We're going to make an electrically driven artificial hand for adults who have lost the left hand below the elbow. The buyers are public limb-fitting centres, which buy by tender, so it has to work with the forearm sockets they already make. Those have a quick-disconnect wrist (10S1 ring, 10S4 insert), a four-pole coaxial plug (9E169) good for 8 A, a 7.4 V battery and two muscle electrodes. Plan on 200 left hands a year. It's a mid-priced product, because tenders score price as well as function. The centres also want to change a damaged finger themselves.

The wearer needs a full grasp, a three-finger pinch and a key grip, with each finger moving on its own. I want 16 N at each fingertip, 34 N at the thumb, and full closing within 2 s. It should hold a 1.5 kg object by friction and carry a 45 kg bag on hooked fingers. It mustn't drop anything when the power goes, but the wearer must be able to free a held object by hand. If the controller misbehaves, there has to be a way to stop the motors without it. Open fingers get knocked from behind on door frames, and that must not break them. Keep it to 520 g without socket and battery, 90 mm across the palm, and 240 mm from the fingertips to the end of whatever plugs into the forearm. All the digits closing freely together should draw no more than 9 W. It gets worn outdoors, from -20 to 40 °C.

We're a small precision-engineering shop. Tooling has to pay for itself on these numbers, so nothing that needs thousands of parts, and final assembly is two people at a bench.

The designer's answer:

## What each digit must deliver

- **Bag.** 45 kg over four fingers is 110 N each. With the handle 20 mm along a finger bent 78°, the lever is 22 mm and the knuckle must hold 2.4 N m without current.
- **Pinch.** 16 N at a fingertip and 34 N at the thumb. At 34 N, holding 1.5 kg needs friction of 14.7/(2 × 34) = 0.22.
- **Current.** 9 W at 7.4 V is 1.2 A, about 0.22 A a digit after the electronics. That calls for small coreless motors.

## Main choices

| Question | Taken | Rejected | Why it loses |
|---|---|---|---|
| Place of the finger motors | Palm | First finger segment | A drive is 70 mm long from knuckle to motor end. With all the spare length up to 240 mm, the segment would be 63 mm |
| Holding without current | M4 × 0.7 screw | Screw of 2 mm lead | Its 10° lead angle exceeds the 6.6° friction angle (friction 0.1), so the bag unwinds it |
| | | Worm and 14 mm wheel | 341 N on a module 0.5 tooth, 5 mm wide: 341/(5 × 0.5 × 0.35) = 390 MPa, too much for wheel bronze |
| Middle joints | Coupling bar | Four more motors | 91 g more |
| Thumb swivel | By hand, with a detent | Sixth motor | Peak current rises from 7.7 to 9.2 A; the plug bears 8 A |

## Four drives behind four knuckles

The knuckles stand 20.5 mm apart, which leaves 7.5 mm between 13 mm motors for frame ribs. The palm comes to 80.8 mm wide.

Each motor has a 35:1 planetary head and turns a lead screw. A bronze nut slides in the knuckle housing and pulls a drag link on a 7 mm crank. A thrust ball bearing above the screw's collar takes the pull, and the motor's flange stops the screw from pressing on the gear head.

At 1.5 A, less 0.15 A of free running, the gear head gives 1.35 × 3.4 × 35 × 0.81 = 130 mN m. With the screw at 35% efficiency, the nut gets 409 N. After guide and pin friction (85%), a 5.2 mm arm and the return spring, 1.78 N m remains at a fully open knuckle.

| Axis | Needed | Available at peak |
|---|---|---|
| Index or middle knuckle, open | 16 N × 107 mm = 1.71 N m | 1.78 N m |
| Middle knuckle with a 6 mm longer tip, open | 16 N × 116 mm = 1.86 N m | 1.78 N m |
| Thumb flexion | 34 N × 75 mm = 2.55 N m | 3.5 N m |

The levers include the coupled fingertip's extra travel. With the longer tip the middle finger would give only 1.78 N m / 116 mm = 15.3 N when fully open. So it has the index's standard fingertip: 1.78 N m / 107 mm = 16.6 N. At 45° both give 26 N. The middle finger's meeting with the thumb has to be checked, and its force measured, since the screw's 35% is an estimate.

The bag pulls hardest on the drag link with the finger bent 90°: 110 N × 20 mm / 4.5 mm = 490 N. At the link's slot the section is 1.67 × 1.6 mm, so 183 MPa, which spring steel carries easily: it yields above 750 MPa.

## A finger that gives when knocked

A coupling bar, crossed behind the knuckle and in front of the middle joint, turns the fingertip 93° while the knuckle turns 90°.

The drag link has a 6.5 mm slot, so it can only pull. An open finger struck from behind folds up to 58° without loading the screw. The price is that a spring must open the finger. It gives 8 N open and 13 N closed, about 30 to 50 N mm at the knuckle, where the finger's weight asks for 11.

## One thumb motor, two thumb positions

The same motor lies in the thumb. Its nut pushes two links on a 10 mm horn: 376 N × 9.4 mm / 75 mm = 47 N at the pad. Three disc springs cushion the open stop, so the screw does not jam there.

The wearer turns the thumb 68° between opposed and key positions. A sprung ball holds either with 0.65 N m, about 8 N at the thumb's pad. Pushing the thumb aside is also the way to free an object when the battery is flat. What the fingers clamp against the palm stays held, since their screws lock. The model below still lacks, and must not go to the workshop without, a finger release, still to be worked out, that works by hand under load but never drops the bag; it will cost grams and room.

At 47 N the swivel sees 47 × 111 mm = 5.2 N m about its lower bush. The bushes' centres are 7.6 mm apart, so the upper one takes about 690 N, or 19 MPa.

## Spine, wrist and skin

The bag must not hang on plastic. The housings screw to a milled chassis, and the chassis to the wrist collar. With 441 N acting 25 mm in front of the wrist axis, the weakest chassis section, between the motors, sees 13.8 N m on about 535 mm⁴, or 110 MPa, where 7075-T6 yields at about 500. The two M4 wrist screws take about 940 N each, or 107 MPa.

## Making 200 a year

Injection moulding would need eleven tools for the covers and fingertip cores. Nylon powder printing needs none. Only the four rubber shapes get moulds.

| Pieces | Material | Process | What it asks |
|---|---|---|---|
| Shells, covers, wrist ring, swivel drum, fingertip cores | PA12 | Powder printing | 0.25 mm seams between covers |
| Palm pad, thumb pad, fingertips | Rubber | Pressed in moulds | Parting along the pads' edges |
| Chassis, housings, flanges, levers, fingertip links, thumb frame, arm, swivel bracket | Aluminium 7075-T6 | Milled | Corner radii a cutter can reach |
| Finger side plates | Aluminium 7075-T6 | Laser cut, relief milled | Pin holes reamed with the lever |
| Drag links, coupling bars, thumb links | Stainless spring steel 301 | Laser cut, eyes reamed | Flat shapes |
| Lead screws, sleeves, pivot screws | Stainless 303 | Turned | Round shapes |
| Swivel shaft | Stainless 420 | Turned, hardened, ground | Ground journal |
| Nuts | Phosphor bronze | Milled, tapped | Thread open at both ends |
| Wrist collar | Aluminium 6061-T6 | Turned | |
| Coil springs | Stainless spring steel 301 | Coiled | |
| Controller board | FR4 | Etched, components placed, coated | 1 mm thick; sockets and switch left bare |

Gear motors, thrust bearings, pins, bushes, wrist coupling and coaxial socket are bought. The pivot bushes are PTFE lined and run dry, so cold grease cannot stiffen them.

## Current, leads and the stop

One board behind the motors limits each to 1.5 A. Five make 7.5 A, about 7.7 A with the electronics. A button on the back clears a latch that cuts the motor supply. But a fresh pulse from the controller closes it again, and a faulty one could send it.

Each motor has one six-core lead to a keyed plug. The thumb's lead passes 3 mm from the hinge axis, and its slack lies in the thumb shell.

## Bench order and finger swaps

Each finger is built with its housing, screw and motor as one module. The chassis with the thumb swivel goes into the palm shell, then the wrist, the thumb, four modules, the board and the back cover. To change a finger, remove four cover screws, one plug and two module screws, and slide the module out. The ring finger's lead runs under the board, so there the board's four screws come out as well.

## Verdicts

| Target | Verdict |
|---|---|
| 520 g | Missed: about 585 g estimated, including 30 g of coupling. I see no cheap way to save 65 g: would you accept this weight, with the finger release on top? |
| 90 mm palm, 240 mm length | Met: 80.8 mm; 210 mm with fingers straight |
| 16 N at each fingertip | To be tested: 16.6 N or more calculated with the fingers fully open, a thin margin |
| 34 N at the thumb | Met: 47 N calculated |
| Closing in 2 s | Met at 7.4 V: fingers 1.6 s, thumb 1.7 s, unloaded; a nearly empty battery slows both, and below about 6.3 V the thumb takes over 2 s. At what voltage do the centres' batteries cut off? |
| 9 W | To be tested: 1.19 A × 7.4 V = 8.8 W calculated, a margin that stiff grease could use up |
| 8 A plug | To be tested: 7.7 A, if the five current limits hold to within 4% |
| Three grips, separate fingers | Separate fingers met, one motor each; the grips are to be tested on objects |
| 45 kg bag; hold without power | To be tested: the metal parts worked out above have strength to spare, but creep of the greased screws and the bought coupling's load rating are not proven |
| 1.5 kg by friction | To be tested on wet and smooth objects |
| Release by hand | Missed for an object clamped between fingers and palm; with the thumb, to be tested under full grip |
| Independent stop | Missed: a faulty controller could restart the motors. The latch must be rewired so that only the button closes it, then tested on the built board |
| Knock from behind | Met for the first 58° of fold; beyond that the blow reaches the screw, to be tested |
| Wrist fit | To be tested: coupling sizes to be checked against the supplier's drawing, and battery and both electrode signals through the four poles |
| -20 to 40 °C | To be tested: screws and nuts are greased |
| Finger swap | Met: six screws and one plug, or ten screws for the ring finger |
| Final assembly by two people | To be tested: the order is set, the hours are not known |
| Tooling and price | Not costed: quotes for the four moulds and the parts are needed before release |

Weak spots that stay open:

- An open finger pressed end-on starts to fold at about 1 N. Can the wearers live with that?
- A blow that forces a finger open meets a locked screw. What the drive bears then must be worked out.
- The joints are unsealed. Rain can reach the board, which is coated except for its sockets and switch. These need a seal, which isn't in the model yet.
- The return spring's fatigue margin is only about 1.2, so it needs a life test and a replacement interval.
- The shell thins to 0.9 mm beside the outer housings. If it cracks there in a drop test, it must be thickened.

design.py (build123d, millimetres) builds the pieces and their assembly, and ends with product, the parts list, where each made piece names the folder of its shop programs. Its other words: bodies: what moves as one, the first standing still; joins: how the copies of a body hold; joints: a tree, each at 0 in the pose drawn; holds_by: the pair that keeps a setting, or hand, or load; stops: copies that meet at the end of a range; loops: pins that close a linkage; couples: gears, screws, belts and cables; followers: pushed along until they touch; springs: their two ends; cables: drawn only; order: each copy with the way it comes from, and how far; show: about six seconds of the product at work; stands: false if it is held, hung or bolted down; mounted: what a wall, door or bench holds; part_of: the larger machine; yearly: how many are made in a year; spec: the ratings, loads, sizes and flows of such a product; drives: what moves each axis; tools: tool points with their payload; tolerances: datums, sizes and fits that matter, by piece. Part 1 of 3:

FILE: design.py
"""Five-motor myoelectric hand, left. The palm faces +x, the index finger is at -y, z runs up the wrist axis."""

import cmath
import math
from bisect import bisect
from functools import cache
from itertools import accumulate

from build123d import *


CUT, KEEP = Mode.SUBTRACT, Mode.INTERSECT
SEAM = 0.25  # gap between printed covers
PIN = 2  # hardened stainless ISO 8734 pins of the linkages
RUN, SLIP = 0.03, 0.01  # play of a running fit, off the shaft; of a pin that is pushed in by hand
PIN_PRESS, BUSH_PRESS = 0.01, 0.03  # an m6 pin's hole is reamed so much under size; a wrapped bush is sold so much over
PIN_HOLE, LEAD_IN = PIN - PIN_PRESS, 0.6  # a countersink is so much wider than its hole
PITCH = {1.6: 0.35, 2: 0.4, 2.5: 0.45, 3: 0.5, 4: 0.7, 9: 0.5}
CLEAR = {1.6: 1.8, 2: 2.2, 2.5: 2.7, 3: 3.4, 4: 4.5, 5: 5.3}
SUNK_HEAD = 2.24  # ISO 10642, times the thread

# Fingers. A finger's own frame has its knuckle pivot at the origin; profiles are (x, z), rounds (x, z, radius).
FINGERS = ("index", "middle", "ring", "little")
FINGER_PITCH = 20.5
OUTER_KNUCKLE, INNER_KNUCKLE = (3.5, 115), (2, 118.5)
KNUCKLES = [(x, (k - 1.5) * FINGER_PITCH, z) for k, (x, z) in enumerate((OUTER_KNUCKLE, INNER_KNUCKLE, INNER_KNUCKLE, OUTER_KNUCKLE))]
POSE = (3.5, 4, 5, 78)  # knuckle angles
KNUCKLE_TRAVEL = 90
PROXIMAL = 33
DISTAL_OPEN = -7  # angle of the distal link on a straight finger
CRANK = (5.2, 4.7)  # drag link pin, on a 7 mm crank
ANCHOR = (-2.8, 4)  # coupling bar pin in the knuckle
BAR_PIN = (4, 2.6)  # coupling bar pin in the distal link
DRAG_LENGTH, FOLD_SLOT = 14, 6.5  # the slot lets an open finger fold by 58 degrees when it is pushed from behind
NUT_PIN_X = 5.3

PIVOT, PIVOT_HEAD, PIVOT_HEAD_HIGH, PIVOT_GRIP, PIVOT_THREAD = 4, 8.5, 1.3, 15.9, 2.5
PIVOT_SCREW_LONG, PIVOT_TAPPED, PIVOT_DRILLED, PIVOT_RELIEF, PIVOT_SLOT = 5, 6, 15, 1, (1, 0.6)
SLEEVE_LONG, KNURL_D = PIVOT_GRIP - 0.1, PIVOT + 0.04  # the screw nips the cheeks, the knurl holds against the driver
KNUCKLE_KNURL, MIDDLE_KNURL = 3, 4.9  # each ends short of its bush
HEAD_RECESS, RECESS_FLOOR = 9, PIVOT_GRIP / 2
BUSH_OD, KNUCKLE_BUSH, MIDDLE_BUSH = 5.5, 8, 5  # each bush spans its link: 16 N sideways at a tip puts 30 and 40 MPa on their edges

# Layers across a finger, from -y: side plate, gap with the coupling bar, web, drag link, side plate.
PLATE, STACK_LEAD_IN, LINK_HALF = 1.5, 0.4, 4.4
CORE_HALF = LINK_HALF - PLATE
DISTAL_HALF = CORE_HALF - 0.1
BAR_THICK, BAR_SLOT = 1.2, (-1.2, 0.2)
DRAG_THICK, DRAG_SLOT = 1.6, (1.1, CORE_HALF)
BAR_Y, DRAG_Y = sum(BAR_SLOT) / 2, sum(DRAG_SLOT) / 2
LINK_DOWELS = [(-5.8, 11.5), (-5.8, 24.6)]
CORE_PINS = [(5.4, 16.2), (8, 21)]
LINK_BELLY = [(0, 0, 6.3), (8.6, 1.6, -2.4), (3.1, 7.6, 5)]
PLATE_SHAPE = [*LINK_BELLY, (4, 28.5, 4.1), (0, PROXIMAL, 5.9), (-3.7, 25.5, 4), (-5.7, 9.1, 2), (*ANCHOR, -1.05), (0, 0, 3.75), (-ANCHOR[1], ANCHOR[0], -1.05), (-2.5, -5.2, 0.6)]
LEVER_SHAPE = [*LINK_BELLY, (7.3, 24.5, 0.8), (0, PROXIMAL, -7.7), (-6.7, 25.9, 1), (-5.7, 10, 2), (-3.3, 4.8, -2.1), (0, 0, 3.7), (-0.8, -5.3, 1)]
DRAG_POCKET = [(12, -9, 0), (12, 7, 0), (*CRANK, 2.3), (0, 0, -3.55), (1, -9, 0)]
# The return spring stands in a notch of the lever, between reliefs in the side plates, and lifts a shoulder of the coupling bar
SPRING_SEAT, SPRING_NOTCH = (3, 7.8), (-1.5, 7.2)  # notch: back, front
PLATE_RELIEF, RELIEF_DEEP = (-0.2, 5.8, 6.8, 27.8), 0.7  # back, front, bottom, top
LUG_AT, LUG_SLANT = (1.35, 23.5), 14
NIPPLE_SHAPE = [(-2, 0.5), (-1.6, -1.8, 0.6), (1.6, -1.8, 0.6), (2, 0.5)]
LEVER_WALLS = [[(-0.5, 6.5, 0.6), (10, 6.5), (10, 29), (SPRING_NOTCH[1], 29), (SPRING_NOTCH[1], 9), (-0.5, 9)], [(-9, 13.8), (-5.9, 13.8, 0.8), (-5.9, 22.3, 0.8), (-9, 22.3)]]
CRANK_BOSS, CRANK_BOSS_Y = [(3.8, -9), (10, -9), (10, 7), (1.2, 7), (3.8, 2.2, 3)], -1.6
DISTAL_SHAPE = [(2.1, 0.6, 5), (7.4, 6.3, -1.6), (7.3, 10.9, 2), (8.2, 20.8, 2.8), (0, 0, 4.3)]
DISTAL_SLOT_FLOOR = [(7.7, 10.2), (-5.5, 0.5)]

# Proximal cover and fingertip rows: z, back, front, half width, fullness of back and front (2 is an ellipse).
COVER_ROWS = [(4, -10.8, 10.8, 9.1, 2.7, 3.2), (11, -11, 10.8, 9.2, 2.7, 3.2), (20, -10.7, 10.3, 9.2, 2.7, 3.2), (27, -10, 9.9, 9.1, 2.8, 3.3), (33, -8.9, 9.1, 8.9, 3, 3.4),
              (36.5, -7.9, 7.9, 8.6, 3.2, 3.4), (39, -6.1, 6.1, 8, 3.2, 3.2), (40.6, -3.7, 3.7, 7.1, 3, 3), (41.3, -1.2, 1.2, 6, 2.6, 2.6)]
COVER_HEM = [(-13, 4.5), (-5.4, 5.1), (-2.5, 7.7, 6), (1.8, 7.5, 5), (5.9, 10.3, 3), (13, 11.2), (13, 0), (-13, 0)]
COVER_FRONT, COVER_SILL, COVER_ROOM = [(10.3, 10), (9.4, 25)], 24.3, (-7.85, 8.25)
COVER_BACK, LITTLE_COVER_BACK = (1, 35), (0.9, 28)  # share of its depth, and where the back wall ends
COVER_HOLLOW = (-5, 5.5, 12.5, 26.5, 7)  # in both cheeks: back, front, bottom, top, half width
HOOD_RADII, HOOD_HALF, EAR_ROOM = (6.3, 7.4), 4.1, 8.7
BAND = (9.7, 13.5)
TIP_ROWS = [(-1, -7.45, 7, 8.3, 3, 2.8), (5, -7.3, 9.5, 8.3, 2.8, 2.8), (BAND[1], -4.5, 13.8, 8.3, 2.7, 2.8), (17, -3.1, 15.6, 8.2, 2.7, 2.8), (21, -0.9, 17.5, 8, 2.6, 2.7), (26, 2.7, 19.6, 7.7, 2.6, 2.6), (29, 5.6, 20.9, 7.5, 2.6, 2.6),
            (31, 8.1, 21.8, 7.4, 2.6, 2.6), (34, 9.9, 23.1, 7.2, 2.6, 2.5), (37, 11.8, 23.7, 6.7, 2.5, 2.4), (39.5, 13.6, 23.2, 5.7, 2.4, 2.3), (41.2, 15.5, 21.9, 4, 2.3, 2.2), (42, 17.8, 20, 1.5, 2, 2)]
TIP_CORE_ROWS = [(BAND[1] - 1, -2.7, 11.2, 6.3, 2.7, 2.8), (21, 1.8, 15, 6, 2.6, 2.7), (31, 10.3, 19.4, 5.1, 2.5, 2.5), (36, 13.9, 20.9, 4.3, 2.3, 2.3), (38.3, 16, 20.2, 2.6, 2, 2), (39, 17.7, 19.1, 0.9, 2, 2)]
TIP_SEAM = [(8.5, 12.5), (11.2, 19.2), (13, 22.3), (15.6, 29.2), (17.8, 34.6), (19.8, 39.1), (22.5, 44)]
TIP_CREASE = [(13, 22.3), (15.4, 20.1), (21, 19.6)]
TIP_STRETCH = {"standard": 1, "short": 0.77}
TIP_LEAN, GROOVE = 30, 0.3

# The five gear motors, and the flanges that their faces are screwed to
MOTOR_D, MOTOR_LONG, GEAR_D, GEAR_LONG, ENCODER_LONG = 13, 38, 12, 14, 3
MOTOR_PILOT, FACE_SCREW, FACE_PCD, FACE_TAPPED, FACE_SUNK = (6, 1), 1.6, 9.5, 3, 3.4
MOTOR_SHAFT, TANG, TANG_TIP, TANG_POCKET, TANG_DEEP = 3, 2, 4.5, (3.9, 2.05, 0.76), 3.4
FLANGE_D, EAR_RADIUS, EAR_D, SPIGOT_BORE, SPIGOT_GAP, SPIGOT_HIGH, EAR_TAPPED = 12.6, 8, 4, 7.2, 4.4, 0.8, 4.1
FINGER_FLANGE, THUMB_FLANGE, FINGER_EARS, THUMB_EARS = 1.5, 2.5, -36, 45  # thickness; angle of the ears
SCREW, THRUST_BEARING, COLLAR, COLLAR_D, SCREW_FLOAT = 4, (5, 10, 4), 1, 6.6, 0.25

# Knuckle housing and the drive in it
BOSS, BOSS_HALF, FLANK_HALF, BARREL_HALF, FORK_HALF = 14, 9.2, 8.8, 7, 4.55
HOUSING_BACK, HOUSING_FRONT, BARREL_FRONT = -10, 9.7, 8.8
BOSS_RIM = BOSS_HALF - FLANK_HALF  # the boss blends into the flank by a chamfer
SCREW_X, SCREW_TIP, NUT_FLOOR, THRUST_TOP = 0.2, -6.8, -24.4, -25.4
COLLAR_TOP = THRUST_TOP - THRUST_BEARING[2]
SCREW_END, SCREW_NECK = COLLAR_TOP - COLLAR, THRUST_TOP - 0.3
HOUSING_END = SCREW_END - SCREW_FLOAT  # the return spring keeps the collar on its bearing, so the float is no play
FORK_FLOOR, FORK_BACK_FLOOR, FORK_STEP, FLANK_ROUND, BARREL_CHAMFER = -11.5, -6.5, 1, 2.5, 1.5
HOUSING_SHAPE = [(HOUSING_BACK, HOUSING_END, 0), (BARREL_FRONT, HOUSING_END, 0), (BARREL_FRONT + 2.1, -16.2, -2.1), (HOUSING_FRONT - 0.6, -13.6, 0.6), (HOUSING_FRONT - 1.5, -8.6, 1.5),
                 (8.7, -3.1, -2.1), (0, 0, BOSS / 2), (-6.5, 6.5, -2.1), (-7.3, 3, 0.8), (HOUSING_BACK + 2, -5.7, 2)]
FLANK_STEP = (4.4, -15.7)
FLANK_SHAPE = [(-12, -4.3), (-7.2, -8.8, 4), (-6.1, -12, 6), (-5.3, -23), (FLANK_STEP[0], -22.6), (*FLANK_STEP, 1.1), (12, FLANK_STEP[1]), (12, 9), (-12, 9)]  # round inside corner
NUT_BACK, NUT_FRONT, NUT_ROUND, NUT_PLAY = -5.2, 8, 3.1, 0.05
NUT_TOP, NUT_HIGH, NUT_LIP, NUT_PIN_Y = 2.6, 7.5, (-3.9, 1.2), -1.95  # lip: its front, its height
NUT_HEEL = (-2.9, -0.5)  # the unloaded corner behind and below this is cut away
NUT_SLOT_FLOOR = [(3.2, NUT_TOP), (2.35, NUT_TOP - NUT_HIGH)]
MODULE_SCREWS, ANCHOR_DEEP = (-16.5, -23), 15.7
BACK_POCKET, BACK_WEB_HALF = [(-7.8, -12, 1.3), (-7.3, -22.5, 1.8)], 2.5  # one in each side of the back wall
CHAMFER_TOP, ROUND_FROM = FLANK_STEP[1] - 1.5, FLANK_STEP[1] - 1

# Palm rows: z, back, front, index side, little side, corner radius at the index and at the little side, fullness of the back.
PALM_ROWS = [(9.4, -21.7, 21.7, -21.7, 21.7, 21.7, 21.7, 2), (13.5, -21.3, 21.2, -23.8, 23, 20.3, 21, 2), (20, -20.6, 19.9, -29.8, 26.3, 18, 19.3, 2), (28, -20.4, 18.7, -35.3, 31.3, 16.8, 17.5, 2.03),
             (36, -20.4, 18.5, -37.6, 36, 16.5, 16, 2.12), (47, -19.9, 18.4, -39, 39.6, 16.2, 14.5, 2.17), (56, -19.2, 16.8, -40, 40.2, 9.5, 12, 2.18), (66, -18.7, 15.6, -40.3, 40.4, 5.5, 6.5, 2.2),
             (78, -17.4, 15.2, -40.4, 40.4, 4.6, 4.6, 2.45), (92, -16, 15.1, -40, 40, 4.5, 4.5, 2.8), (101, -15.2, 15, -39.9, 39.9, 4.5, 4.5, 3.1), (106, -13.6, 15, -39.8, 39.8, 4.5, 4.5, 3.5),
             (109, -11.8, 15, -39.7, 39.7, 4.5, 4.5, 4)]
WALL, PAD_THICK, PAD_WALL = 1.6, 1.5, 2.55
HEEL_TAPER, WRIST_LEDGE = (45.5, 52.5), 1.2  # heights between which the heel's wall grows to take the pad; the ledge over the collar
PAD_RIM, PAD_RIM_TAPER = 1, (78, 88)  # the pad thins round both edges of the palm, which leaves the shell 0.9 beside the outer knuckle housings
PALM_FLOOR, PALM_FLOOR_FROM, PALM_RIB, PALM_RIBS = 11.7, 59, 2, [(-FINGER_PITCH, 59), (0, 42), (FINGER_PITCH, 44)]  # the wall behind the pad; each rib's y and lower end
BACK_SEAM = [(-30, 19.8), (-9.6, 19.8, 2), (-6.3, 33, 40), (-4, 48, 30), (-1.8, 57.8, 1), (0.2, 59.5, 2), (0, 70, 60), (-1.9, 92), (-2.8, 104.5, 6), (-9, 110.5), (-30, 110.5)]
PALM_TOP = [(0, 103.7), (FINGER_PITCH, 102.5, 0.8), (FINGER_PITCH + 1.2, 100.7, 1.5), (38, 99), (45, 99)]  # (y, z) of one half
PAD_BOTTOM, PAD_EDGE, PAD_WRAP = 54.5, -38.2, 8.4
PAD_SIDE = [(-6, PAD_BOTTOM), (25, PAD_BOTTOM), (25, 90), (14.2, 90), (13.3, 85.3, 4), (-6, 75.3)]
SLOT_TOP, SLOT_PITCH, SLOT_WIDE, SLOT_DEEP, SHORT_SLOT_END, LONG_SLOT_END = 94.3, 7.3, 3.7, 0.65, 35.6, 1.8

# Wrist. The collar carries the hand's half of the Ottobock quick-disconnect, which locks by its balls in the forearm's 10S1 ring and 10S4 insert
COLLAR_OD, COLLAR_HIGH, COLLAR_NECK, COLLAR_WALL, WRIST_TOP, RING_HIGH, RING_SPLIT_AT = 44, 5, 40, 1.5, 11, 4.1, -26
COUPLING_D, COUPLING_LONG, COUPLING_DEEP, COUPLING_BASE = 34, 21, 7, 1.5  # bought; its base is centred in the collar
COUPLING_CAGE, COUPLING_BALLS = (35, 10), (18, 3, 3.5)  # cage: outside, length; balls: count, size, height over its end
COUPLING_PCD, COUPLING_SCREW_COUNT = 24, 4
WRIST_SCREWS, WRIST_TAPPED = [(-1, -10.5), (-1, 10.5)], 7.5
SOCKET_THREAD = 9

# Chassis, board and their screws, as (y, z)
CHASSIS_BACK, CHASSIS_PAD, RIB_FRONT, MID_RIB_FRONT, LOW_RIB_FRONT, FOOT_FRONT, FOOT_TOP, FOOT_HALF = -9, -11, 3.5, -2, -4, 7.5, 17, 14.5
OUTER_SEAT, INNER_SEAT = OUTER_KNUCKLE[0] + HOUSING_BACK, INNER_KNUCKLE[0] + HOUSING_BACK
RIB_HALF = FINGER_PITCH / 2 - BARREL_HALF - 0.1
SHELL_SCREWS = [(-FINGER_PITCH, 78.8), (FINGER_PITCH, 78.8), (0, 42)]
COVER_SCREWS = [(-FINGER_PITCH, 97), (FINGER_PITCH, 97), (-5.5, 23.6), (5.5, 23.6)]
COVER_SCREW_SEAT, COVER_SCREW_RECESS, COVER_TAPPED = -13, 5.2, 8
BOARD_SIZE, BOARD_WING, BOARD_THICK, BOARD_CORNER, BOARD_Z, SOCKET_INSET = (38, 44), 12, 1, 2, 55, 0.7  # the wing lengthens it upward
POWER_X = -1.5
BOARD_HOLES = [(-13.2, -17.5), (11, -17.5), (-11, 18.5), (11, 18.5)]
MOTOR_SOCKETS = {"index": (1, 11), "middle": (1, 0.5), "thumb": (1, -10), "little": (-1, 11), "ring": (-1, 0.5)}  # side of the board, place along it
BUTTON_AT, BUTTON_D, BUTTON_LIP, BUTTON_SEATS, SWITCH_TOP = (0, 17), 7, 8.8, (5.2, 6.5), 3.05  # heights over the board's underside
BEEPER_AT, RADIO_AT, HALL_AT = (10.5, 27.5), (-10.25, 25.5), (16.3, -18.7)

# Thumb swivel. Its frame has z along the swivel axis and x toward the thumb.
SWIVEL_AT, SWIVEL_LEAN, THUMB_HEADING, SWIVEL_TRAVEL = (2, -21, 38), 9, 10, 68
PALM_SLOT = (-1.3, 8.1)
DRUM_RADII, DRUM_Z, DRUM_SPAN = (13.2, 14.4), (-2.3, 8.4), (-90, 85)
ARM_HALF, ARM_NECK, ARM_BOSS = 4.5, 3.6, 6.3
TANG_HALF, TANG_X, TANG_Z, TANG_FILLET, CHEEK_HIGH = 6, (-9.5, 13), (-0.9, 6), 1.5, 1.5  # the arm's tang is keyed between two cheeks on the flange
CHEEK_TOP, DRUM_EAR = TANG_Z[0] + CHEEK_HIGH, 1.2
SWIVEL_SHAFT, SHAFT_FILLET, SWIVEL_BUSH, SWIVEL_FLANGE, FLANGE_THICK = 8, 0.5, (10, 5.5, 15, 1), 22.6, 3.6  # ISO 3547 bush: seat, length, flange, its thickness
SHAFT_BORE, LOWER_BUSH, SHIM = 3, 6, (14, 0.5)  # the lower bush is plain, over a DIN 988 shim
FLANGE_UNDER = TANG_Z[0] - FLANGE_THICK
BRACKET_Z, BRACKET_HUB, BRACKET_END = (-18.3, FLANGE_UNDER - SWIVEL_BUSH[3]), 7, 16.5
CLIP_GROOVE, SHAFT_END = (6, 0.75), -20.8
CLIP_Z = BRACKET_Z[0] - SHIM[1] - 0.1 - CLIP_GROOVE[1]
ARM_SCREWS = [(-6, 0), (6, 0)]
DRUM_SCREWS, DRUM_TAPPED = [(2.5, -8.4), (2.5, 8.4)], 3.6
DETENT_RADIUS, DETENT_ANGLE, DETENT_BALL, DETENT_GROOVE, DETENT_FLOOR, DETENT_FOOT = 10.5, 118, 5, 1.9, -21, -21.8  # groove: its depth
DETENT_GROOVE_FROM = DETENT_RADIUS - 0.5
DETENT_Z = FLANGE_UNDER + DETENT_GROOVE - DETENT_BALL / math.sqrt(2)
DETENT_LIFT = DETENT_Z + DETENT_BALL / 2 - FLANGE_UNDER
# The magnet's pole stands out of the steel flange, and faces the board's Hall switch when the thumb is lateral
MAGNET, MAGNET_ANGLE, MAGNET_Z, MAGNET_PROUD = (2, 3), 221, -2.4, 1.3
STOP_PIN, STOP_RADIUS, STOP_ANGLE, STOP_DEEP, STOP_LUG = (3, 10), 10.5, -22, 5.6, -13.3
BRACKET_SCREWS, BRACKET_TAPPED, BRACKET_DOWELS, DOWEL_DEEP = [(-3, -11.65), (14, -10.9)], 7, [(4, -7.8), (4, -15.6)], 3  # (y, z)
BASE_SCREW = (21, -5)

# Thumb. Its frame has the hinge at the origin, z along the thumb and x toward its back.
THUMB_HINGE, THUMB_SLANT, THUMB_TRAVEL, THUMB_ROOT = (28.5, 7.5), 48, 60, 9.6
THUMB_ROWS = [(-10.9, -2, 3, 5, 2.4, 2.4), (-10.2, -4.6, 7, 8, 2.6, 2.6), (-8, -7.5, 14, 10.3, 2.8, 2.8), (-5, -9.3, 19.2, 11.2, 2.9, 2.7), (0, -10.4, 19.7, 11.4, 2.9, 2.7), (7, -9, 20.6, 11.4, 2.9, 2.7), (12, -5.8, 21.3, 11.3, 2.9, 2.6),
              (16, -3.3, 21.9, 11.2, 2.9, 2.6), (21, -1.7, 22.6, 11, 2.9, 2.5), (28, -1.1, 22.5, 10.9, 2.9, 2.5), (37, -1.8, 22, 10.7, 2.9, 2.4), (46, -3, 20.9, 10.5, 2.9, 2.4), (55, -4.7, 19.2, 10.2, 2.9, 2.4),
              (62, -6, 17.1, 9.8, 2.9, 2.4), (68.5, -7.1, 13.8, 9.3, 2.9, 2.4), (75, -8.1, 9.7, 8.6, 2.8, 2.5), (79, -8.1, 7.2, 7.7, 2.7, 2.5), (82.3, -6.7, 4.8, 6, 2.5, 2.4), (84.1, -4, 2.4, 3.7, 2.3, 2.2), (84.7, -1.4, 0.6, 1.2, 2, 2)]
BASE_ROWS = [(-33.6, 5, 11, 2, 2.2, 2.2), (-33, 1, 14.2, 5, 2.4, 2.3), (-31.7, -3, 16.5, 7.4, 2.5, 2.3), (-29.7, -6, 17.8, 8.9, 2.6, 2.3), (-26.5, -9, 18.5, 10, 2.6, 2.3), (-22, -11, 19, 10.7, 2.6, 2.4),
             (-12, -11.5, 19.4, 11.2, 2.7, 2.6), (-5, -11.5, 19.4, 11.3, 2.9, 2.7), (1, -11.5, 19.6, 11.3, 2.9, 2.7)]
SKIRT = [(8, -5.2), (10.2, -4, 1.5), (14, -5.4, 5), (17.8, -3, 8), (23, 1)]
THUMB_COVER_SEAM = [(26, -12), (26, 32), (21, 31.5), (12, 29.6, 12), (5.8, 26.3, 7), (6.3, 10.5, 10), (2.6, 5.2, 6), (-4.6, 2.7, 3), (-4.6, -3, 5), (1, -8.2, 7), (7, -7.4), (7, -12)]
THUMB_PAD_BACK = [(-12, 13.6), (-2.2, 14.2), (0.3, 20, 12), (0.2, 46, 20), (1.6, 54, 12), (-1.3, 67), (-3.6, 78.5, 12), (-2.3, 83.2, 3), (2.5, 86), (-12, 86)]
THUMB_PAD_PLAN = [(5, 12), (5.6, 32, 30), (7.2, 43, 10), (12, 53), (12, 88)]  # (y, z) of one edge
THUMB_CREASE = [(-8, 12.9), (-3.7, 12.9), (-2.9, 10), (-2.5, 14.4), (-8, 14.4)]  # at the pad's root, running out on both sides
THUMB_PAD_INNER, THUMB_PAD_STEP = [(-12, 56), (0.5, 56), (2, 72, 10), (2, 86), (-12, 86)], 3  # from that y on: the middle finger lands here in a tripod grip

# Thumb drive: a lead screw pushes a nut, and two links push on a crank that is part of the arm. Its frame is the thumb's, tilted toward the tip.
DRIVE_TILT, THUMB_SCREW_X, HORN_RADIUS, HORN_ANGLE, HORN_EYE, HORN_HALF = 8.5, 14, 10, 80, 2.9, 3.5
LINK_PIN, LINK_PIN_LONG, THUMB_LINK, THUMB_LINK_EYE, THUMB_LINK_THICK = 3, 10, 16, 2.6, 1.5
THUMB_LINK_Y = HORN_HALF + 0.1 + THUMB_LINK_THICK / 2
THUMB_NUT_HALF, THUMB_NUT_Z = 3.05, (-3.1, 3.9)
FRAME_HALF, FRAME_BACK, FRAME_FLARE, FRAME_BELLY, FRAME_TAIL, FRAME_CHAMFER, FRAME_BOSS = 7.5, 17.2, 11, 6.5, -8.5, 2.2, 5
FRAME_POCKET_HALF, FRAME_FLOOR, FRAME_FLOOR_FROM, FRAME_POCKET_END = 5.3, THUMB_SCREW_X + THUMB_NUT_HALF + NUT_PLAY, 1.6, 21.2
FRAME_TAIL_FLOOR, FRAME_OPEN_TO = 15.2, -5
THUMB_SCREW_TIP, THUMB_COLLAR_FLOOR, THUMB_FLOAT, THUMB_COLLAR = 4, 22.5, 0.1, 1.1
# Three DIN 2093 A8 disc springs under the screw's collar cushion the open stop: pressed flat they give 270 N, which 0.11 N m undoes
BUFFER_DISC, BUFFER_DISCS = (8, 4.2, 0.4, 0.6), 3  # outside, bore, thickness, height
THUMB_THRUST_Z = THUMB_COLLAR_FLOOR + BUFFER_DISCS * BUFFER_DISC[3] + THUMB_FLOAT + THUMB_COLLAR
FRAME_END = THUMB_THRUST_Z + THRUST_BEARING[2] + SPIGOT_HIGH
THUMB_SCREW_END = FRAME_END + THUMB_FLANGE - MOTOR_PILOT[1] - 0.5
THUMB_MOTOR_END = FRAME_END + THUMB_FLANGE + MOTOR_LONG
LEAD_AT, LEAD_WAY, LEAD_BEND, LEAD_SLANT = (8, 4.2), 2.2, 10, 55  # the lead's place beside the motor; the slot that takes it past the hinge pin
THUMB_CORE_HALF, THUMB_COVER_SCREW = 9.1, (10.7, 2.5)
HINGE_HOLE, HINGE_PIN_LONG, HINGE_BUSH = PIVOT - PIN_PRESS, 18, (BUSH_OD, 4, 9, 0.75)

PALM = Pos(0, 0, COUPLING_LONG - COUPLING_DEEP)  # the palm's frame starts at the collar's end
POST_IN_PALM = Pos(SWIVEL_AT) * Rot(SWIVEL_LEAN, 0, 0)
SWIVEL_IN_PALM = POST_IN_PALM * Rot(0, 0, THUMB_HEADING)
SWIVEL_POST, SWIVEL = PALM * POST_IN_PALM, PALM * SWIVEL_IN_PALM
THUMB_ON_ARM = Pos(THUMB_HINGE[0], 0, THUMB_HINGE[1]) * Rot(0, THUMB_SLANT, 0)
THUMB = SWIVEL * THUMB_ON_ARM
DRIVE_IN_THUMB = Rot(0, -DRIVE_TILT, 0)
THUMB_DRIVE = THUMB * DRIVE_IN_THUMB
BOARD = PALM * Plane((CHASSIS_PAD, 0, BOARD_Z), x_dir=(0, -1, 0), z_dir=(-1, 0, 0)).location


# ---- Linkage

def turned(point, angle):
    """A profile point after a turn toward the palm."""
    p = complex(point[1], point[0]) * cmath.rect(1, math.radians(angle))
    return p.imag, p.real


def heading(a, b):
    return math.degrees(math.atan2(b[0] - a[0], b[1] - a[1]))


def polar(radius, angle):
    return radius * math.cos(math.radians(angle)), radius * math.sin(math.radians(angle))


BAR_LENGTH = math.dist(ANCHOR, (turned(BAR_PIN, DISTAL_OPEN)[0], PROXIMAL + turned(BAR_PIN, DISTAL_OPEN)[1]))


def linkage(angle):
    """At a knuckle angle: the angles of distal link, coupling bar and drag link, and the height of the nut's pin."""
    joint, crank, arm = turned((0, PROXIMAL), angle), turned(CRANK, angle), math.hypot(*BAR_PIN)
    span = math.dist(ANCHOR, joint)
    bar = heading(ANCHOR, joint) + math.degrees(math.acos((span ** 2 + BAR_LENGTH ** 2 - arm ** 2) / (2 * span * BAR_LENGTH)))
    eye = [a + b for a, b in zip(ANCHOR, turned((0, BAR_LENGTH), bar))]
    drag = math.degrees(math.asin((crank[0] - NUT_PIN_X) / DRAG_LENGTH))
    return heading(joint, eye) % 360 - heading((0, 0), BAR_PIN), bar, drag, crank[1] - turned((0, DRAG_LENGTH), drag)[1]


# ---- Sketches

def joined(arcs):
    """The face inside arcs (start, middle, end) with straight lines between them."""
    edges = []
    for (a, m, b), (following, _, _) in zip(arcs, arcs[1:] + arcs[:1]):
        if abs(b - a) > 1e-6:
            edges.append(Edge.make_three_point_arc(*[(p.real, p.imag) for p in (a, m, b)]))
        if abs(following - b) > 1e-6:
            edges.append(Edge.make_line((b.real, b.imag), (following.real, following.imag)))
    return Face(Wire(edges))


def outline(corners):
    """A polygon of corners (u, v) or (u, v, radius)."""
    points, arcs = [complex(*c[:2]) for c in corners], []
    for k, (p, corner) in enumerate(zip(points, corners)):
        back, on = [(q - p) / abs(q - p) for q in (points[k - 1], points[(k + 1) % len(points)])]
        radius, half = corner[2] if len(corner) > 2 else 0, abs(cmath.phase(on / back)) / 2
        leg, inward = radius / math.tan(half), (back + on) / (abs(back + on) or 1)
        arcs.append((p + back * leg, p + inward * (radius / math.sin(half) - radius), p + on * leg))
    return joined(arcs)


def belt(rounds):
    """The outline drawn taut, anticlockwise, round circles (u, v, radius); a negative radius is a hollow."""
    centres = [complex(*r[:2]) for r in rounds]
    normals = [cmath.rect(1, cmath.phase(b - a) - math.acos((r[2] - s[2]) / abs(b - a))) for a, b, r, s in zip(centres, centres[1:] + centres[:1], rounds, rounds[1:] + rounds[:1])]
    arcs = []
    for k, (c, (_, _, radius)) in enumerate(zip(centres, rounds)):
        sweep = cmath.phase(normals[k] / normals[k - 1]) % math.copysign(math.tau, radius)
        arcs.append((c + radius * normals[k - 1], c + radius * normals[k - 1] * cmath.rect(1, sweep / 2), c + radius * normals[k]))
    return joined(arcs)


def disc(d, at=(0, 0)):
    return Face(Wire.make_circle(d / 2, Plane((*at, 0))))


def oblong(u0, u1, v0, v1, radius=0):
    return outline([(u0, v0, radius), (u1, v0, radius), (u1, v1, radius), (u0, v1, radius)])


def obround(a, b, width):
    return belt([(*a, width / 2), (*b, width / 2)])


def sector(inner, outer, start, end):
    middle = (start + end) / 2
    return joined([tuple(complex(*polar(r, a)) for a in angles) for r, angles in ((outer, (start, middle, end)), (inner, (end, middle, start)))])


def strip(points, width):
    """A narrow band along a line of points."""
    return outline([(u - width / 2, v - width / 4) for u, v in points] + [(u + width / 2, v + width / 4) for u, v in points[::-1]])


def grown(face, by):
    return Face(face.outer_wire().offset_2d(by)) if by else face


# ---- Features, for use inside BuildPart

def across(profile, y0, y1, mode=Mode.ADD):
    """Extrudes an (x, z) profile from y0 to y1."""
    extrude(Plane.XZ.offset(-y0) * profile, y1 - y0, dir=(0, 1, 0), mode=mode)


def upright(plan, z0, z1, mode=Mode.ADD):
    """Extrudes an (x, y) plan from z0 to z1."""
    extrude(Plane.XY.offset(z0) * plan, z1 - z0, dir=(0, 0, 1), mode=mode)


def forward(face, x0, x1, mode=Mode.ADD):
    """Extrudes a (y, z) face from x0 to x1."""
    extrude(Plane.YZ.offset(x0) * face, x1 - x0, dir=(1, 0, 0), mode=mode)


def spin(corners, at=Plane.XY, mode=Mode.ADD):
    """Revolves a (radius, height) section about a plane's normal."""
    revolve(at.location * (Plane.XZ * outline(corners)), Axis(at.origin, at.z_dir), mode=mode)


def hole(at, along, d, depth, mouth=0):
    """A round hole; mouth is the width of a 90 degree countersink or lead-in."""
    start = [(mouth / 2, 0), (d / 2, (mouth - d) / 2)] if mouth else [(d / 2, 0)]
    spin([(0, 0), *start, (d / 2, depth), (0, depth)], Plane(at, z_dir=along), CUT)


def tapped(at, along, size, depth, drilled=None):
    """A tapped hole, drilled three pitches deeper."""
    core, drilled = (size - PITCH[size]) / 2, drilled or depth + 3 * PITCH[size]
    spin([(0, 0), (size / 2, 0), (size / 2, depth), (core, depth), (core, drilled), (0, drilled)], Plane(at, z_dir=along), CUT)


def sunk(at, along, size, depth):
    hole(at, along, CLEAR[size], depth, SUNK_HEAD * size)


# ---- Lofts

def even(rows, count):
    """Rows at even steps, on curves that pass through the given ones and never overshoot them."""
    steps = [math.hypot(b[0] - a[0], max(abs(v - u) for u, v in zip(a[1:4], b[1:4]))) for a, b in zip(rows, rows[1:])]
    rates = [[(v - u) / h for u, v in zip(a, b)] for a, b, h in zip(rows, rows[1:], steps)]
    slopes = [rates[0], *([2 * p * q / (p + q) if p * q > 0 else 0 for p, q in zip(a, b)] for a, b in zip(rates, rates[1:])), rates[-1]]
    run, out = [0, *accumulate(steps)], []
    for s in (run[-1] * i / (count - 1) for i in range(count)):
        k = min(bisect(run, s), len(steps)) - 1
        t, h = (s - run[k]) / steps[k], steps[k]
        out.append([(1 + 2 * t) * (1 - t) ** 2 * a + t * (1 - t) ** 2 * h * p + t * t * (3 - 2 * t) * b + t * t * (t - 1) * h * q for a, b, p, q in zip(rows[k], rows[k + 1], slopes[k], slopes[k + 1])])
    return out


def half_section(fine, z, way, count):
    """A spline at height z through points spaced evenly along a fine line, leaving and returning along x."""
    run = [0, *accumulate(math.dist(a, b) for a, b in zip(fine, fine[1:]))]
    points = []
    for s in (run[-1] * k / count for k in range(1, count)):
        i = bisect(run, s) - 1
        points.append(tuple(a + (b - a) * (s - run[i]) / (run[i + 1] - run[i]) for a, b in zip(fine[i], fine[i + 1])))
    ways = [Vector(w * run[-1] / count, 0, 0) for w in (way, -way)]
    return Edge.make_spline([Vector(*p, z) for p in (fine[0], *points, fine[-1])], ways, parameters=list(range(count + 1)), scale=False)


def bow(middle, crown, y0, y1, fullness):
    """Half a superellipse from y0 to y1 that rises from x = middle to x = crown."""
    turns = [k * math.pi / 300 for k in range(1, 300)]
    inner = [(middle + (crown - middle) * math.sin(t) ** (2 / fullness), (y0 + y1) / 2 + (y0 - y1) / 2 * math.copysign(abs(math.cos(t)) ** (2 / fullness), math.cos(t))) for t in turns]
    return [(middle, y0), *inner, (middle, y1)]


def limb(rows, count=20):
    """A smooth solid along z through rows of z, least x, greatest x, half width and the fullness of both sides."""
    return Solid.make_loft([Wire([half_section(bow((x0 + x1) / 2, x1, -half, half, n1), z, 1, 12), half_section(bow((x0 + x1) / 2, x0, half, -half, n0), z, -1, 12)]) for z, x0, x1, half, n0, n1 in even(rows, count)])


def slimmer(rows, wall):
    return [(z, x0 + wall, x1 - wall, half - wall, *fullness) for z, x0, x1, half, *fullness in rows]


def palm_row(z):
    """A row of the palm at any height."""
    rows = even(PALM_ROWS, 120)
    k = min(max(bisect([row[0] for row in rows], z), 1), len(rows) - 1)
    return [a + (b - a) * (z - rows[k - 1][0]) / (rows[k][0] - rows[k - 1][0]) for a, b in zip(rows[k - 1], rows[k])]


def palm_section(z, wall, lift=0.0, edge_wall=None):
    """The palm's outline at a height, or what lies a wall's thickness inside it: a flat front with round corners, and a bowed back."""
    (_, *sides, r0, r1, fullness), below, above, edge = palm_row(z), palm_row(z - 2), palm_row(z + 2), edge_wall or wall
    back, front, y0, y1 = [v + inward * math.hypot(1, (b - a) / 4) for v, a, b, inward in zip(sides, below[1:], above[1:], (wall, -wall, edge, -edge))]
    r0, r1 = [min(r - wall, (y1 - y0) / 2) for r in (r0, r1)]
    widest = min(-min((z - PALM_ROWS[0][0]) / 4, 1), front - max(r0, r1))
    corners = [(front - r + polar(r, a)[0], y + polar(r, a)[1]) for r, y, angles in ((r0, y0 + r0, range(-88, 0, 2)), (r1, y1 - r1, range(1, 89, 2))) for a in angles]
    return Wire([half_section([(widest, y0), *corners, (widest, y1)], z + lift, 1, 44), half_section(bow(widest, back, y1, y0, fullness), z + lift, -1, 22)])


def tapered(z, heights, below, above):
    """A size that changes evenly between two heights."""
    return below + (above - below) * min(max((z - heights[0]) / (heights[1] - heights[0]), 0), 1)


@cache
def palm(wall=0.0, heel_wall=None, rim_wall=None):
    """The palm's outer body, or the room in it, which runs past both ends; heel_wall holds below the pad, rim_wall on both edges near the knuckles."""
    heights = [row[0] for row in even(PALM_ROWS, 28)]
    past = {heights[0]: -1, heights[-1]: 1} if wall > 0 else {}
    thick = lambda z: tapered(z, HEEL_TAPER, heel_wall or wall, wall)
    return Solid.make_loft([palm_section(z, thick(z), past.get(z, 0), tapered(z, PAD_RIM_TAPER, thick(z), rim_wall or wall)) for z in heights])


def pad_bed():
    """What the pad is bonded to."""
    return palm(PAD_THICK, rim_wall=PAD_RIM)


# ---- Drives

def ears(angle, x=0.0):
    """Where the two screws of a motor's flange stand."""
    return [(x + u, v) for u, v in (polar(EAR_RADIUS, angle), polar(EAR_RADIUS, angle + 180))]


FACE_SCREWS = [(side * FACE_PCD / 2, 0) for side in (1, -1)]


def flange_outline(angle=0.0, x=0.0, room=0.0):
    (a, b), hub = ears(angle, x), (x, 0, FLANGE_D / 2 + room)
    return belt([(*a, EAR_D / 2 + room), hub, (*b, EAR_D / 2 + room), hub])


def motor_flange(thick):
    """The gear head's face lies on z = 0; two horns of a spigot centre it in the thrust bearing's seat."""
    with BuildPart() as flange:
        upright(disc(THRUST_BEARING[1] - RUN) - disc(SPIGOT_BORE), thick, thick + SPIGOT_HIGH)
        upright(oblong(-6, 6, -SPIGOT_GAP / 2, SPIGOT_GAP / 2), thick, thick + SPIGOT_HIGH, CUT)
        upright(flange_outline(), 0, thick)
        hole((0, 0, 0), (0, 0, 1), MOTOR_PILOT[0], thick, MOTOR_PILOT[0] + LEAD_IN)
        for at in FACE_SCREWS:
            hole((*at, thick), (0, 0, -1), CLEAR[FACE_SCREW], thick, FACE_SUNK)
        for at in ears(0):
            upright(disc(CLEAR[2], at), 0, thick, CUT)
    return flange.part


def make_motor_flange():
    return motor_flange(FINGER_FLANGE)


def make_thumb_motor_flange():
    """Thicker, since it backs the thumb's thrust bearing."""
    return motor_flange(THUMB_FLANGE)


def tang_pocket():
    long, wide, corner = TANG_POCKET
    return oblong(-long / 2, long / 2, -wide / 2, wide / 2, corner)


def make_lead_screw():
    """M4 x 0.7 above a journal and a collar; a pocket in its end takes the gear head's tang."""
    r, journal, collar, neck = SCREW / 2, (THRUST_BEARING[0] - RUN) / 2, COLLAR_D / 2, SCREW_NECK
    with BuildPart() as screw:
        spin([(0, SCREW_TIP), (r - 0.5, SCREW_TIP), (r, SCREW_TIP - 0.5), (r, neck), (journal, neck - 0.5), (journal, COLLAR_TOP), (collar, COLLAR_TOP), (collar, SCREW_END), (0, SCREW_END)])
        upright(tang_pocket(), SCREW_END, SCREW_END + TANG_DEEP, CUT)
    return screw.part


def make_thumb_lead_screw():
    """The same thread, but it pushes: its thrust bearing lies between the collar and the motor."""
    r, journal, collar, under, end = SCREW / 2, (THRUST_BEARING[0] - RUN) / 2, COLLAR_D / 2, THUMB_THRUST_Z - THUMB_COLLAR, THUMB_SCREW_END
    with BuildPart() as screw:
        spin([(0, THUMB_SCREW_TIP), (r - 0.5, THUMB_SCREW_TIP), (r, THUMB_SCREW_TIP + 0.5), (r, under), (collar, under), (collar, THUMB_THRUST_Z), (journal, THUMB_THRUST_Z), (journal, end - 0.3), (journal - 0.3, end), (0, end)])
        upright(tang_pocket(), end - TANG_DEEP, end, CUT)
    return screw.part


# ---- Finger

def nut_plan(play=0.0):
    return oblong(NUT_BACK + play, NUT_FRONT - play, play - FORK_HALF, FORK_HALF - play, NUT_ROUND - play)


def barrel_corners(room=0.0):
    """What the two chamfers take off the barrel's front edges."""
    x, y = BARREL_FRONT + room, BARREL_HALF + room
    return [outline([(x - BARREL_CHAMFER - 1, side * (y + 1)), (x + 1, side * (y - BARREL_CHAMFER - 1)), (x + 1, side * (y + 1))]) for side in (1, -1)]


def make_knuckle_housing():
    with BuildPart() as flank:
        across(outline(FLANK_SHAPE), -FLANK_HALF, FLANK_HALF)
        across(oblong(-12, 12, HOUSING_END - 1, 0), -BARREL_HALF, BARREL_HALF)
        spin([(0, -BOSS_HALF), (BOSS / 2 - BOSS_RIM, -BOSS_HALF), (BOSS / 2, -FLANK_HALF), (BOSS / 2, FLANK_HALF), (BOSS / 2 - BOSS_RIM, BOSS_HALF), (0, BOSS_HALF)], Plane.XZ)
    with BuildPart() as housing:
        across(belt(HOUSING_SHAPE), -BOSS_HALF, BOSS_HALF)
        add(flank.part, mode=KEEP)
        for side, corner in zip((1, -1), barrel_corners()):
            upright(corner, HOUSING_END, CHAMFER_TOP, CUT)
            edge = (HOUSING_FRONT - FLANK_ROUND, side * (FLANK_HALF - FLANK_ROUND))
            upright(Pos(edge) * sector(FLANK_ROUND, FLANK_ROUND + 2, min(0, 90 * side), max(0, 90 * side)), ROUND_FROM, 0, CUT)
            hole((0, side * BOSS_HALF, 0), (0, -side, 0), HEAD_RECESS, BOSS_HALF - RECESS_FLOOR)
            hole((0, side * RECESS_FLOOR, 0), (0, -side, 0), PIVOT, RECESS_FLOOR, PIVOT + LEAD_IN)
            across(belt(BACK_POCKET), side * BACK_WEB_HALF, side * BARREL_HALF, CUT)
        hole((ANCHOR[0], BOSS_HALF, ANCHOR[1]), (0, -1, 0), PIN + SLIP, ANCHOR_DEEP, PIN + LEAD_IN)  # the pivot's head keeps the pin in, and a magnet draws it
        upright(oblong(-12, 12, -FORK_HALF, FORK_HALF), FORK_BACK_FLOOR, BOSS, CUT)
        upright(oblong(FORK_STEP, 12, -FORK_HALF, FORK_HALF), FORK_FLOOR, BOSS, CUT)
        upright(nut_plan(), NUT_FLOOR, BOSS, CUT)
        end = (SCREW_X, 0, HOUSING_END)
        hole(end, (0, 0, 1), CLEAR[SCREW], NUT_FLOOR - HOUSING_END)
        hole(end, (0, 0, 1), THRUST_BEARING[1], THRUST_TOP - HOUSING_END, THRUST_BEARING[1] + LEAD_IN)
        for at in ears(FINGER_EARS, SCREW_X):
            tapped((*at, HOUSING_END), (0, 0, 1), 2, EAR_TAPPED, EAR_TAPPED + 0.8)
        for z in MODULE_SCREWS:
            hole((HOUSING_BACK, 0, z), (1, 0, 0), 2.5, NUT_BACK - HOUSING_BACK + 1)
    return housing.part


def nut_slot():
    (x0, z0), (x1, z1) = NUT_SLOT_FLOOR
    return outline([(2 * x0 - x1, 2 * z0 - z1), (2 * x1 - x0, 2 * z1 - z0), (12, 2 * z1 - z0), (12, 2 * z0 - z1)])


def make_nut():
    """Its pin lies at z = 0, and is kept in by the guide's wall; the lip lengthens the guide against the pin's offset pull."""
    lip_front, lip_high = NUT_LIP
    with BuildPart() as nut:
        upright(nut_plan(NUT_PLAY), NUT_TOP - NUT_HIGH, NUT_TOP + lip_high)
        chamfer(nut.faces().sort_by(Axis.Z)[0].edges(), 0.3)
        upright(oblong(lip_front, 12, -5, 5), NUT_TOP, NUT_TOP + lip_high, CUT)
        upright(oblong(-12, NUT_HEEL[0], -5, 5), NUT_TOP - NUT_HIGH, NUT_HEEL[1], CUT)
        across(nut_slot(), *DRAG_SLOT, CUT)
        hole((SCREW_X, 0, NUT_TOP), (0, 0, -1), SCREW, NUT_HIGH)
        across(disc(EYE, (NUT_PIN_X, 0)), NUT_PIN_Y - 0.1, 5, CUT)
    return nut.part


DRAG_EYES, BAR_EYES, EYE = [(0, 0), (0, -DRAG_LENGTH)], [(0, 0), (0, BAR_LENGTH)], PIN + RUN


def drag_link_profile():
    """The nut pulls on the lower end of its slot, and cannot push: the return spring opens the finger."""
    shoulder = (0, FOLD_SLOT - DRAG_LENGTH, 1.85)
    return belt([(0, 0, 2), (-4.5, -4.2, -3), shoulder, (0, -DRAG_LENGTH - 0.15, 1.85), shoulder, (4.5, -4.2, -3)])


def fold_slot(width=EYE):
    return obround(DRAG_EYES[1], (0, FOLD_SLOT - DRAG_LENGTH), width)

def coupling_bar_profile():
    """Cranked, to pass both bushes and behind the return spring, which sits on the nipple under its shoulder."""
    on_lug = lambda x, z, radius: (*(a + b for a, b in zip(LUG_AT, turned((x, z), -LUG_SLANT))), radius)
    bar = belt([(0, 0, 1.9), (3.3, 3.6, -2.95), (-7.7, 8, 8), on_lug(-3.3, -0.7, -0.7), on_lug(3.1, 0.3, 0.3), (0, BAR_LENGTH, 1.8), (-2.95, BAR_LENGTH - 3.75, -2.95), on_lug(-4.2, -0.6, 3.3), (-32.45, 6.5, -30)])
    return bar + Pos(LUG_AT) * Rot(0, 0, LUG_SLANT) * outline(NIPPLE_SHAPE)


PLATE_HOLES = [((0, 0), BUSH_OD), ((0, PROXIMAL), PIVOT), *[(at, PIN_HOLE) for at in (CRANK, *LINK_DOWELS)]]


def flat_link(profile, thick, holes):
    with BuildPart() as link:
        across(profile, -thick / 2, thick / 2)
        for at, d in holes:
            across(disc(d, at), -thick, thick, CUT)
    return link.part


def make_drag_link():
    return flat_link(drag_link_profile() - fold_slot(), DRAG_THICK, [(DRAG_EYES[0], EYE)])


def make_coupling_bar():
    return flat_link(coupling_bar_profile(), BAR_THICK, [(at, EYE) for at in BAR_EYES])


def proximal_plate(inside):
    """The two ends of the notch behind its hub meet the anchor pin as the finger's stops; inside is the side in y that faces the spring."""
    with BuildPart() as plate:
        add(flat_link(belt(PLATE_SHAPE), PLATE, PLATE_HOLES))
        across(oblong(*PLATE_RELIEF, 1.6), inside * (PLATE / 2 - RELIEF_DEEP), inside * PLATE, CUT)
        hole((0, inside * PLATE / 2, 0), (0, -inside, 0), BUSH_OD, PLATE, BUSH_OD + STACK_LEAD_IN)
    return plate.part


def make_proximal_plate():
    return proximal_plate(1)


def make_far_proximal_plate():
    return proximal_plate(-1)


def make_proximal_lever():
    """Lies between the side plates, with the coupling bar's channel on one face, the drag link's pocket on the other, and the spring's notch through both."""
    with BuildPart() as lever:
        across(belt(LEVER_SHAPE), BAR_SLOT[1], CORE_HALF)
        for wall in LEVER_WALLS:
            across(outline(wall), -CORE_HALF, BAR_SLOT[1])
        across(outline(CRANK_BOSS), CRANK_BOSS_Y, BAR_SLOT[1])
        across(belt(LEVER_SHAPE), -CORE_HALF, CORE_HALF, KEEP)
        across(belt(DRAG_POCKET), *DRAG_SLOT, CUT)
        across(oblong(*SPRING_NOTCH, SPRING_SEAT[1], PROXIMAL, 0.77), -LINK_HALF, LINK_HALF, CUT)
        hole((0, BAR_SLOT[1], 0), (0, 1, 0), BUSH_OD, LINK_HALF, BUSH_OD + STACK_LEAD_IN)
        hole((CRANK[0], DRAG_SLOT[0], CRANK[1]), (0, -1, 0), PIN_HOLE, LINK_HALF, PIN + LEAD_IN)
        for x, z in LINK_DOWELS:
            hole((x, -CORE_HALF, z), (0, 1, 0), PIN_HOLE, 2 * CORE_HALF, PIN + LEAD_IN)
    return lever.part


def make_distal_link():
    (x0, z0), (x1, z1) = DISTAL_SLOT_FLOOR
    with BuildPart() as link:
        across(belt(DISTAL_SHAPE), -DISTAL_HALF, DISTAL_HALF)
        across(outline([(2 * x0 - x1, 2 * z0 - z1), (2 * x1 - x0, 2 * z1 - z0), (0, -20), (20, -5)]), *BAR_SLOT, CUT)
        hole((0, DISTAL_HALF, 0), (0, -1, 0), BUSH_OD, 2 * DISTAL_HALF, BUSH_OD + LEAD_IN)
        for x, z in (BAR_PIN, *CORE_PINS):
            hole((x, DISTAL_HALF, z), (0, -1, 0), PIN_HOLE, 2 * DISTAL_HALF, PIN + LEAD_IN)
    return link.part


def knurled_sleeve(knurled):
    """The head bears on z = 0; the knurl under it is pressed into one cheek."""
    r, knurl, head = (PIVOT - RUN) / 2, KNURL_D / 2, PIVOT_HEAD / 2
    with BuildPart() as part:
        spin([(0, PIVOT_HEAD_HIGH), (head - 0.6, PIVOT_HEAD_HIGH), (head, PIVOT_HEAD_HIGH - 0.5), (head, 0), (knurl, 0), (knurl, -knurled), (r, -knurled - 0.3), (r, 0.3 - SLEEVE_LONG), (r - 0.3, -SLEEVE_LONG), (0, -SLEEVE_LONG)])
        tapped((0, 0, -SLEEVE_LONG), (0, 0, 1), PIVOT_THREAD, PIVOT_TAPPED, PIVOT_DRILLED)
    return part.part


def make_pivot_sleeve():
    return knurled_sleeve(KNUCKLE_KNURL)


def make_middle_pivot_sleeve():
    """Its knurl reaches through the cover's ear into the side plate."""
    return knurled_sleeve(MIDDLE_KNURL)


def make_pivot_screw():
    r, head, (wide, deep) = PIVOT_THREAD / 2, PIVOT_HEAD / 2, PIVOT_SLOT
    with BuildPart() as screw:
        spin([(0, PIVOT_HEAD_HIGH), (head - 0.6, PIVOT_HEAD_HIGH), (head, PIVOT_HEAD_HIGH - 0.5), (head, 0), (r - 0.3, 0), (r - 0.3, -PIVOT_RELIEF), (r, -PIVOT_RELIEF), (r, 0.3 - PIVOT_SCREW_LONG), (r - 0.3, -PIVOT_SCREW_LONG), (0, -PIVOT_SCREW_LONG)])
        upright(oblong(-5, 5, -wide / 2, wide / 2), PIVOT_HEAD_HIGH - deep, PIVOT_HEAD_HIGH, CUT)
    return screw.part


def proximal_cover(slim, back_top):
    """A sleeve over the link, with two round ears under the middle pivot's heads."""
    (x0, z0), (x1, z1) = COVER_FRONT
    room, (back, front) = LINK_HALF + 0.15, COVER_ROOM
    with BuildPart() as cover:
        add(limb([(z, slim * back, *rest) for z, back, *rest in COVER_ROWS]))
        across(outline(COVER_HEM), -12, 12, CUT)
        across(outline([(x0, z0), (13, z0), (13, z1 + 6), (x1 - 0.3, z1 + 6), (x1, z1)]), -12, 12, CUT)
        across(outline([(back, 0), (front, 0), (front, COVER_SILL), (13, COVER_SILL), (13, 44), (-13, 44), (-13, back_top), (back, back_top)]), -room, room, CUT)
        upright(oblong(*COVER_HOLLOW[:2], -COVER_HOLLOW[4], COVER_HOLLOW[4], 1.5), *COVER_HOLLOW[2:4], CUT)
        across(outline([(x0 - GROOVE, z0), (13, z0), (13, z1), (x1 - GROOVE, z1)]), -GROOVE / 2, GROOVE / 2, CUT)  # centre seam
        for side in (1, -1):
            hole((0, side * 10, PROXIMAL), (0, -side, 0), HEAD_RECESS, 10 - RECESS_FLOOR)
        across(disc(PIVOT + 0.2, (0, PROXIMAL)), -10, 10, CUT)
    return cover.part


def stretched(points, size):
    """Fingertip points (x, z), lengthened or shortened above the band."""
    more = TIP_STRETCH[size] - 1
    return [(x + 0.3 * more * max(z - BAND[1], 0), z + more * max(z - BAND[1], 0)) for x, z in points]


def tip_rows(rows, size):
    return [(z, x0, x1, *row[3:]) for row in rows for (x0, z), (x1, _) in [stretched([(row[1], row[0]), (row[2], row[0])], size)]]


@cache
def tip_body(size):
    return limb(tip_rows(TIP_ROWS, size), 26)


@cache
def tip_core(size):
    return limb(tip_rows(TIP_CORE_ROWS, size), 14)


@cache
def tip_skin(size):
    """The outside of a fingertip, with the seam along it and the crease under its pad."""
    under = [(z - GROOVE * (z > 38), *rest) for z, *rest in slimmer(TIP_ROWS, GROOVE)]
    with BuildPart() as seams:
        across(strip(stretched(TIP_SEAM, size), GROOVE), -10, 10)
        across(outline([(x, z + dz) for dz, line in ((GROOVE / 2, TIP_CREASE), (-GROOVE / 2, TIP_CREASE[::-1])) for x, z in stretched(line, size)]), -10, 10)
        add(limb(tip_rows(under, size), 26), mode=CUT)
    with BuildPart() as skin:
        add(tip_body(size))
        upright(oblong(-20, 30, -12, 12), -2, BAND[1], CUT)
        add(seams.part, mode=CUT)
    return skin.part


def fingertip(size):
    with BuildPart() as tip:
        add(tip_skin(size))
        add(tip_core(size), mode=CUT)
    return tip.part


def distal_core(size):
    """The band under the fingertip, the tang inside it, and a hood over the back of the middle joint."""
    inner, outer = HOOD_RADII
    with BuildPart() as core:
        add(tip_body("standard"))
        across(outline([(-12, 0), (-2, 0), (-2, BAND[0] - 1.5), (-0.5, BAND[0]), (20, BAND[0]), (20, BAND[1]), (-12, BAND[1])]), -12, 12, KEEP)
        for side in (1, -1):
            hole((0, side * HOOD_HALF, 0), (0, side, 0), 2 * EAR_ROOM, 8)
        across(sector(inner - 0.2, outer, 170, 212), 0.2 - DISTAL_HALF, DISTAL_HALF - 0.2)
        across(disc(2 * inner), -12, 12, CUT)
        add(tip_core(size))
        across(grown(belt(DISTAL_SHAPE), 0.1), -DISTAL_HALF - 0.1, DISTAL_HALF + 0.1, CUT)
        for at in CORE_PINS:
            across(disc(PIN + 0.4, at), -10, 10, CUT)
    return core.part


def make_proximal_cover():
    return proximal_cover(*COVER_BACK)


def make_little_proximal_cover():
    return proximal_cover(*LITTLE_COVER_BACK)


def make_fingertip():
    return fingertip("standard")


def make_short_fingertip():
    return fingertip("short")


def make_distal_core():
    return distal_core("standard")


def make_short_distal_core():
    return distal_core("short")


# ---- Palm

@cache
def pad_region(trimmed=False, gap=0.0):
    """Where the pad lies: the front of the palm, round the index edge and just round the other."""
    with BuildPart() as region:
        forward(oblong(PAD_EDGE - gap, 45, PAD_BOTTOM - gap, 105), PAD_WRAP - gap, 25)
        across(grown(outline(PAD_SIDE), gap), -45, -30)
        if trimmed:
            trim_to_palm()
    return region.part


def trim_to_palm():
    """Cuts off what lies above the palm's top edge or belongs to the back cover."""
    forward(outline([*PALM_TOP, (45, 120), (-45, 120), *[(-y, *rest) for y, *rest in PALM_TOP[:0:-1]]]), -30, 30, CUT)
    across(grown(outline(BACK_SEAM), SEAM), -45, 45, CUT)


def pad_slot(k):
    """One of the six flutes, with sloping sides: three short ones, then three that run round both edges."""
    z, r = SLOT_TOP - k * SLOT_PITCH, SLOT_WIDE / 2 + 0.3
    floor = r - 0.3 - SLOT_DEEP
    with BuildPart() as slot:
        if k < 3:
            forward(obround((r - SHORT_SLOT_END, z), (SHORT_SLOT_END - r, z), 2 * r), PAD_WRAP, 25)
        else:
            across(obround((LONG_SLOT_END + r, z), (25, z), 2 * r), -45, 45)
        add(Solid.make_loft([palm_section(z + dz, deep) for dz, deep in ((-r - 0.2, -0.5), (-floor, SLOT_DEEP), (floor, SLOT_DEEP), (r + 0.2, -0.5))], ruled=True), mode=CUT)
    return slot.part


@cache
def pad_skin():
    """The pad with the palm still solid behind it."""
    with BuildPart() as skin:
        add(palm())
        add([pad_slot(k) for k in range(6)], mode=CUT)
    return skin.part


def make_palm_pad():
    with BuildPart() as pad:
        add(pad_skin())
        add(pad_region(trimmed=True), mode=KEEP)
        add(pad_bed(), mode=CUT)
    return pad.part


@cache
def module_room():
    """What the four knuckle housings need, with room round them."""
    with BuildPart() as one:
        upright(oblong(HOUSING_BACK - SEAM, BARREL_FRONT + SEAM, -BARREL_HALF - SEAM, BARREL_HALF + SEAM), HOUSING_END - 4, 0)
        for corner in barrel_corners(SEAM):
            upright(corner, HOUSING_END - 4, CHAMFER_TOP - SEAM, CUT)
        across(grown(outline(FLANK_SHAPE), SEAM), -FINGER_PITCH / 2 - 0.1, FINGER_PITCH / 2 + 0.1)
    return [Pos(at) * one.part for at in KNUCKLES]
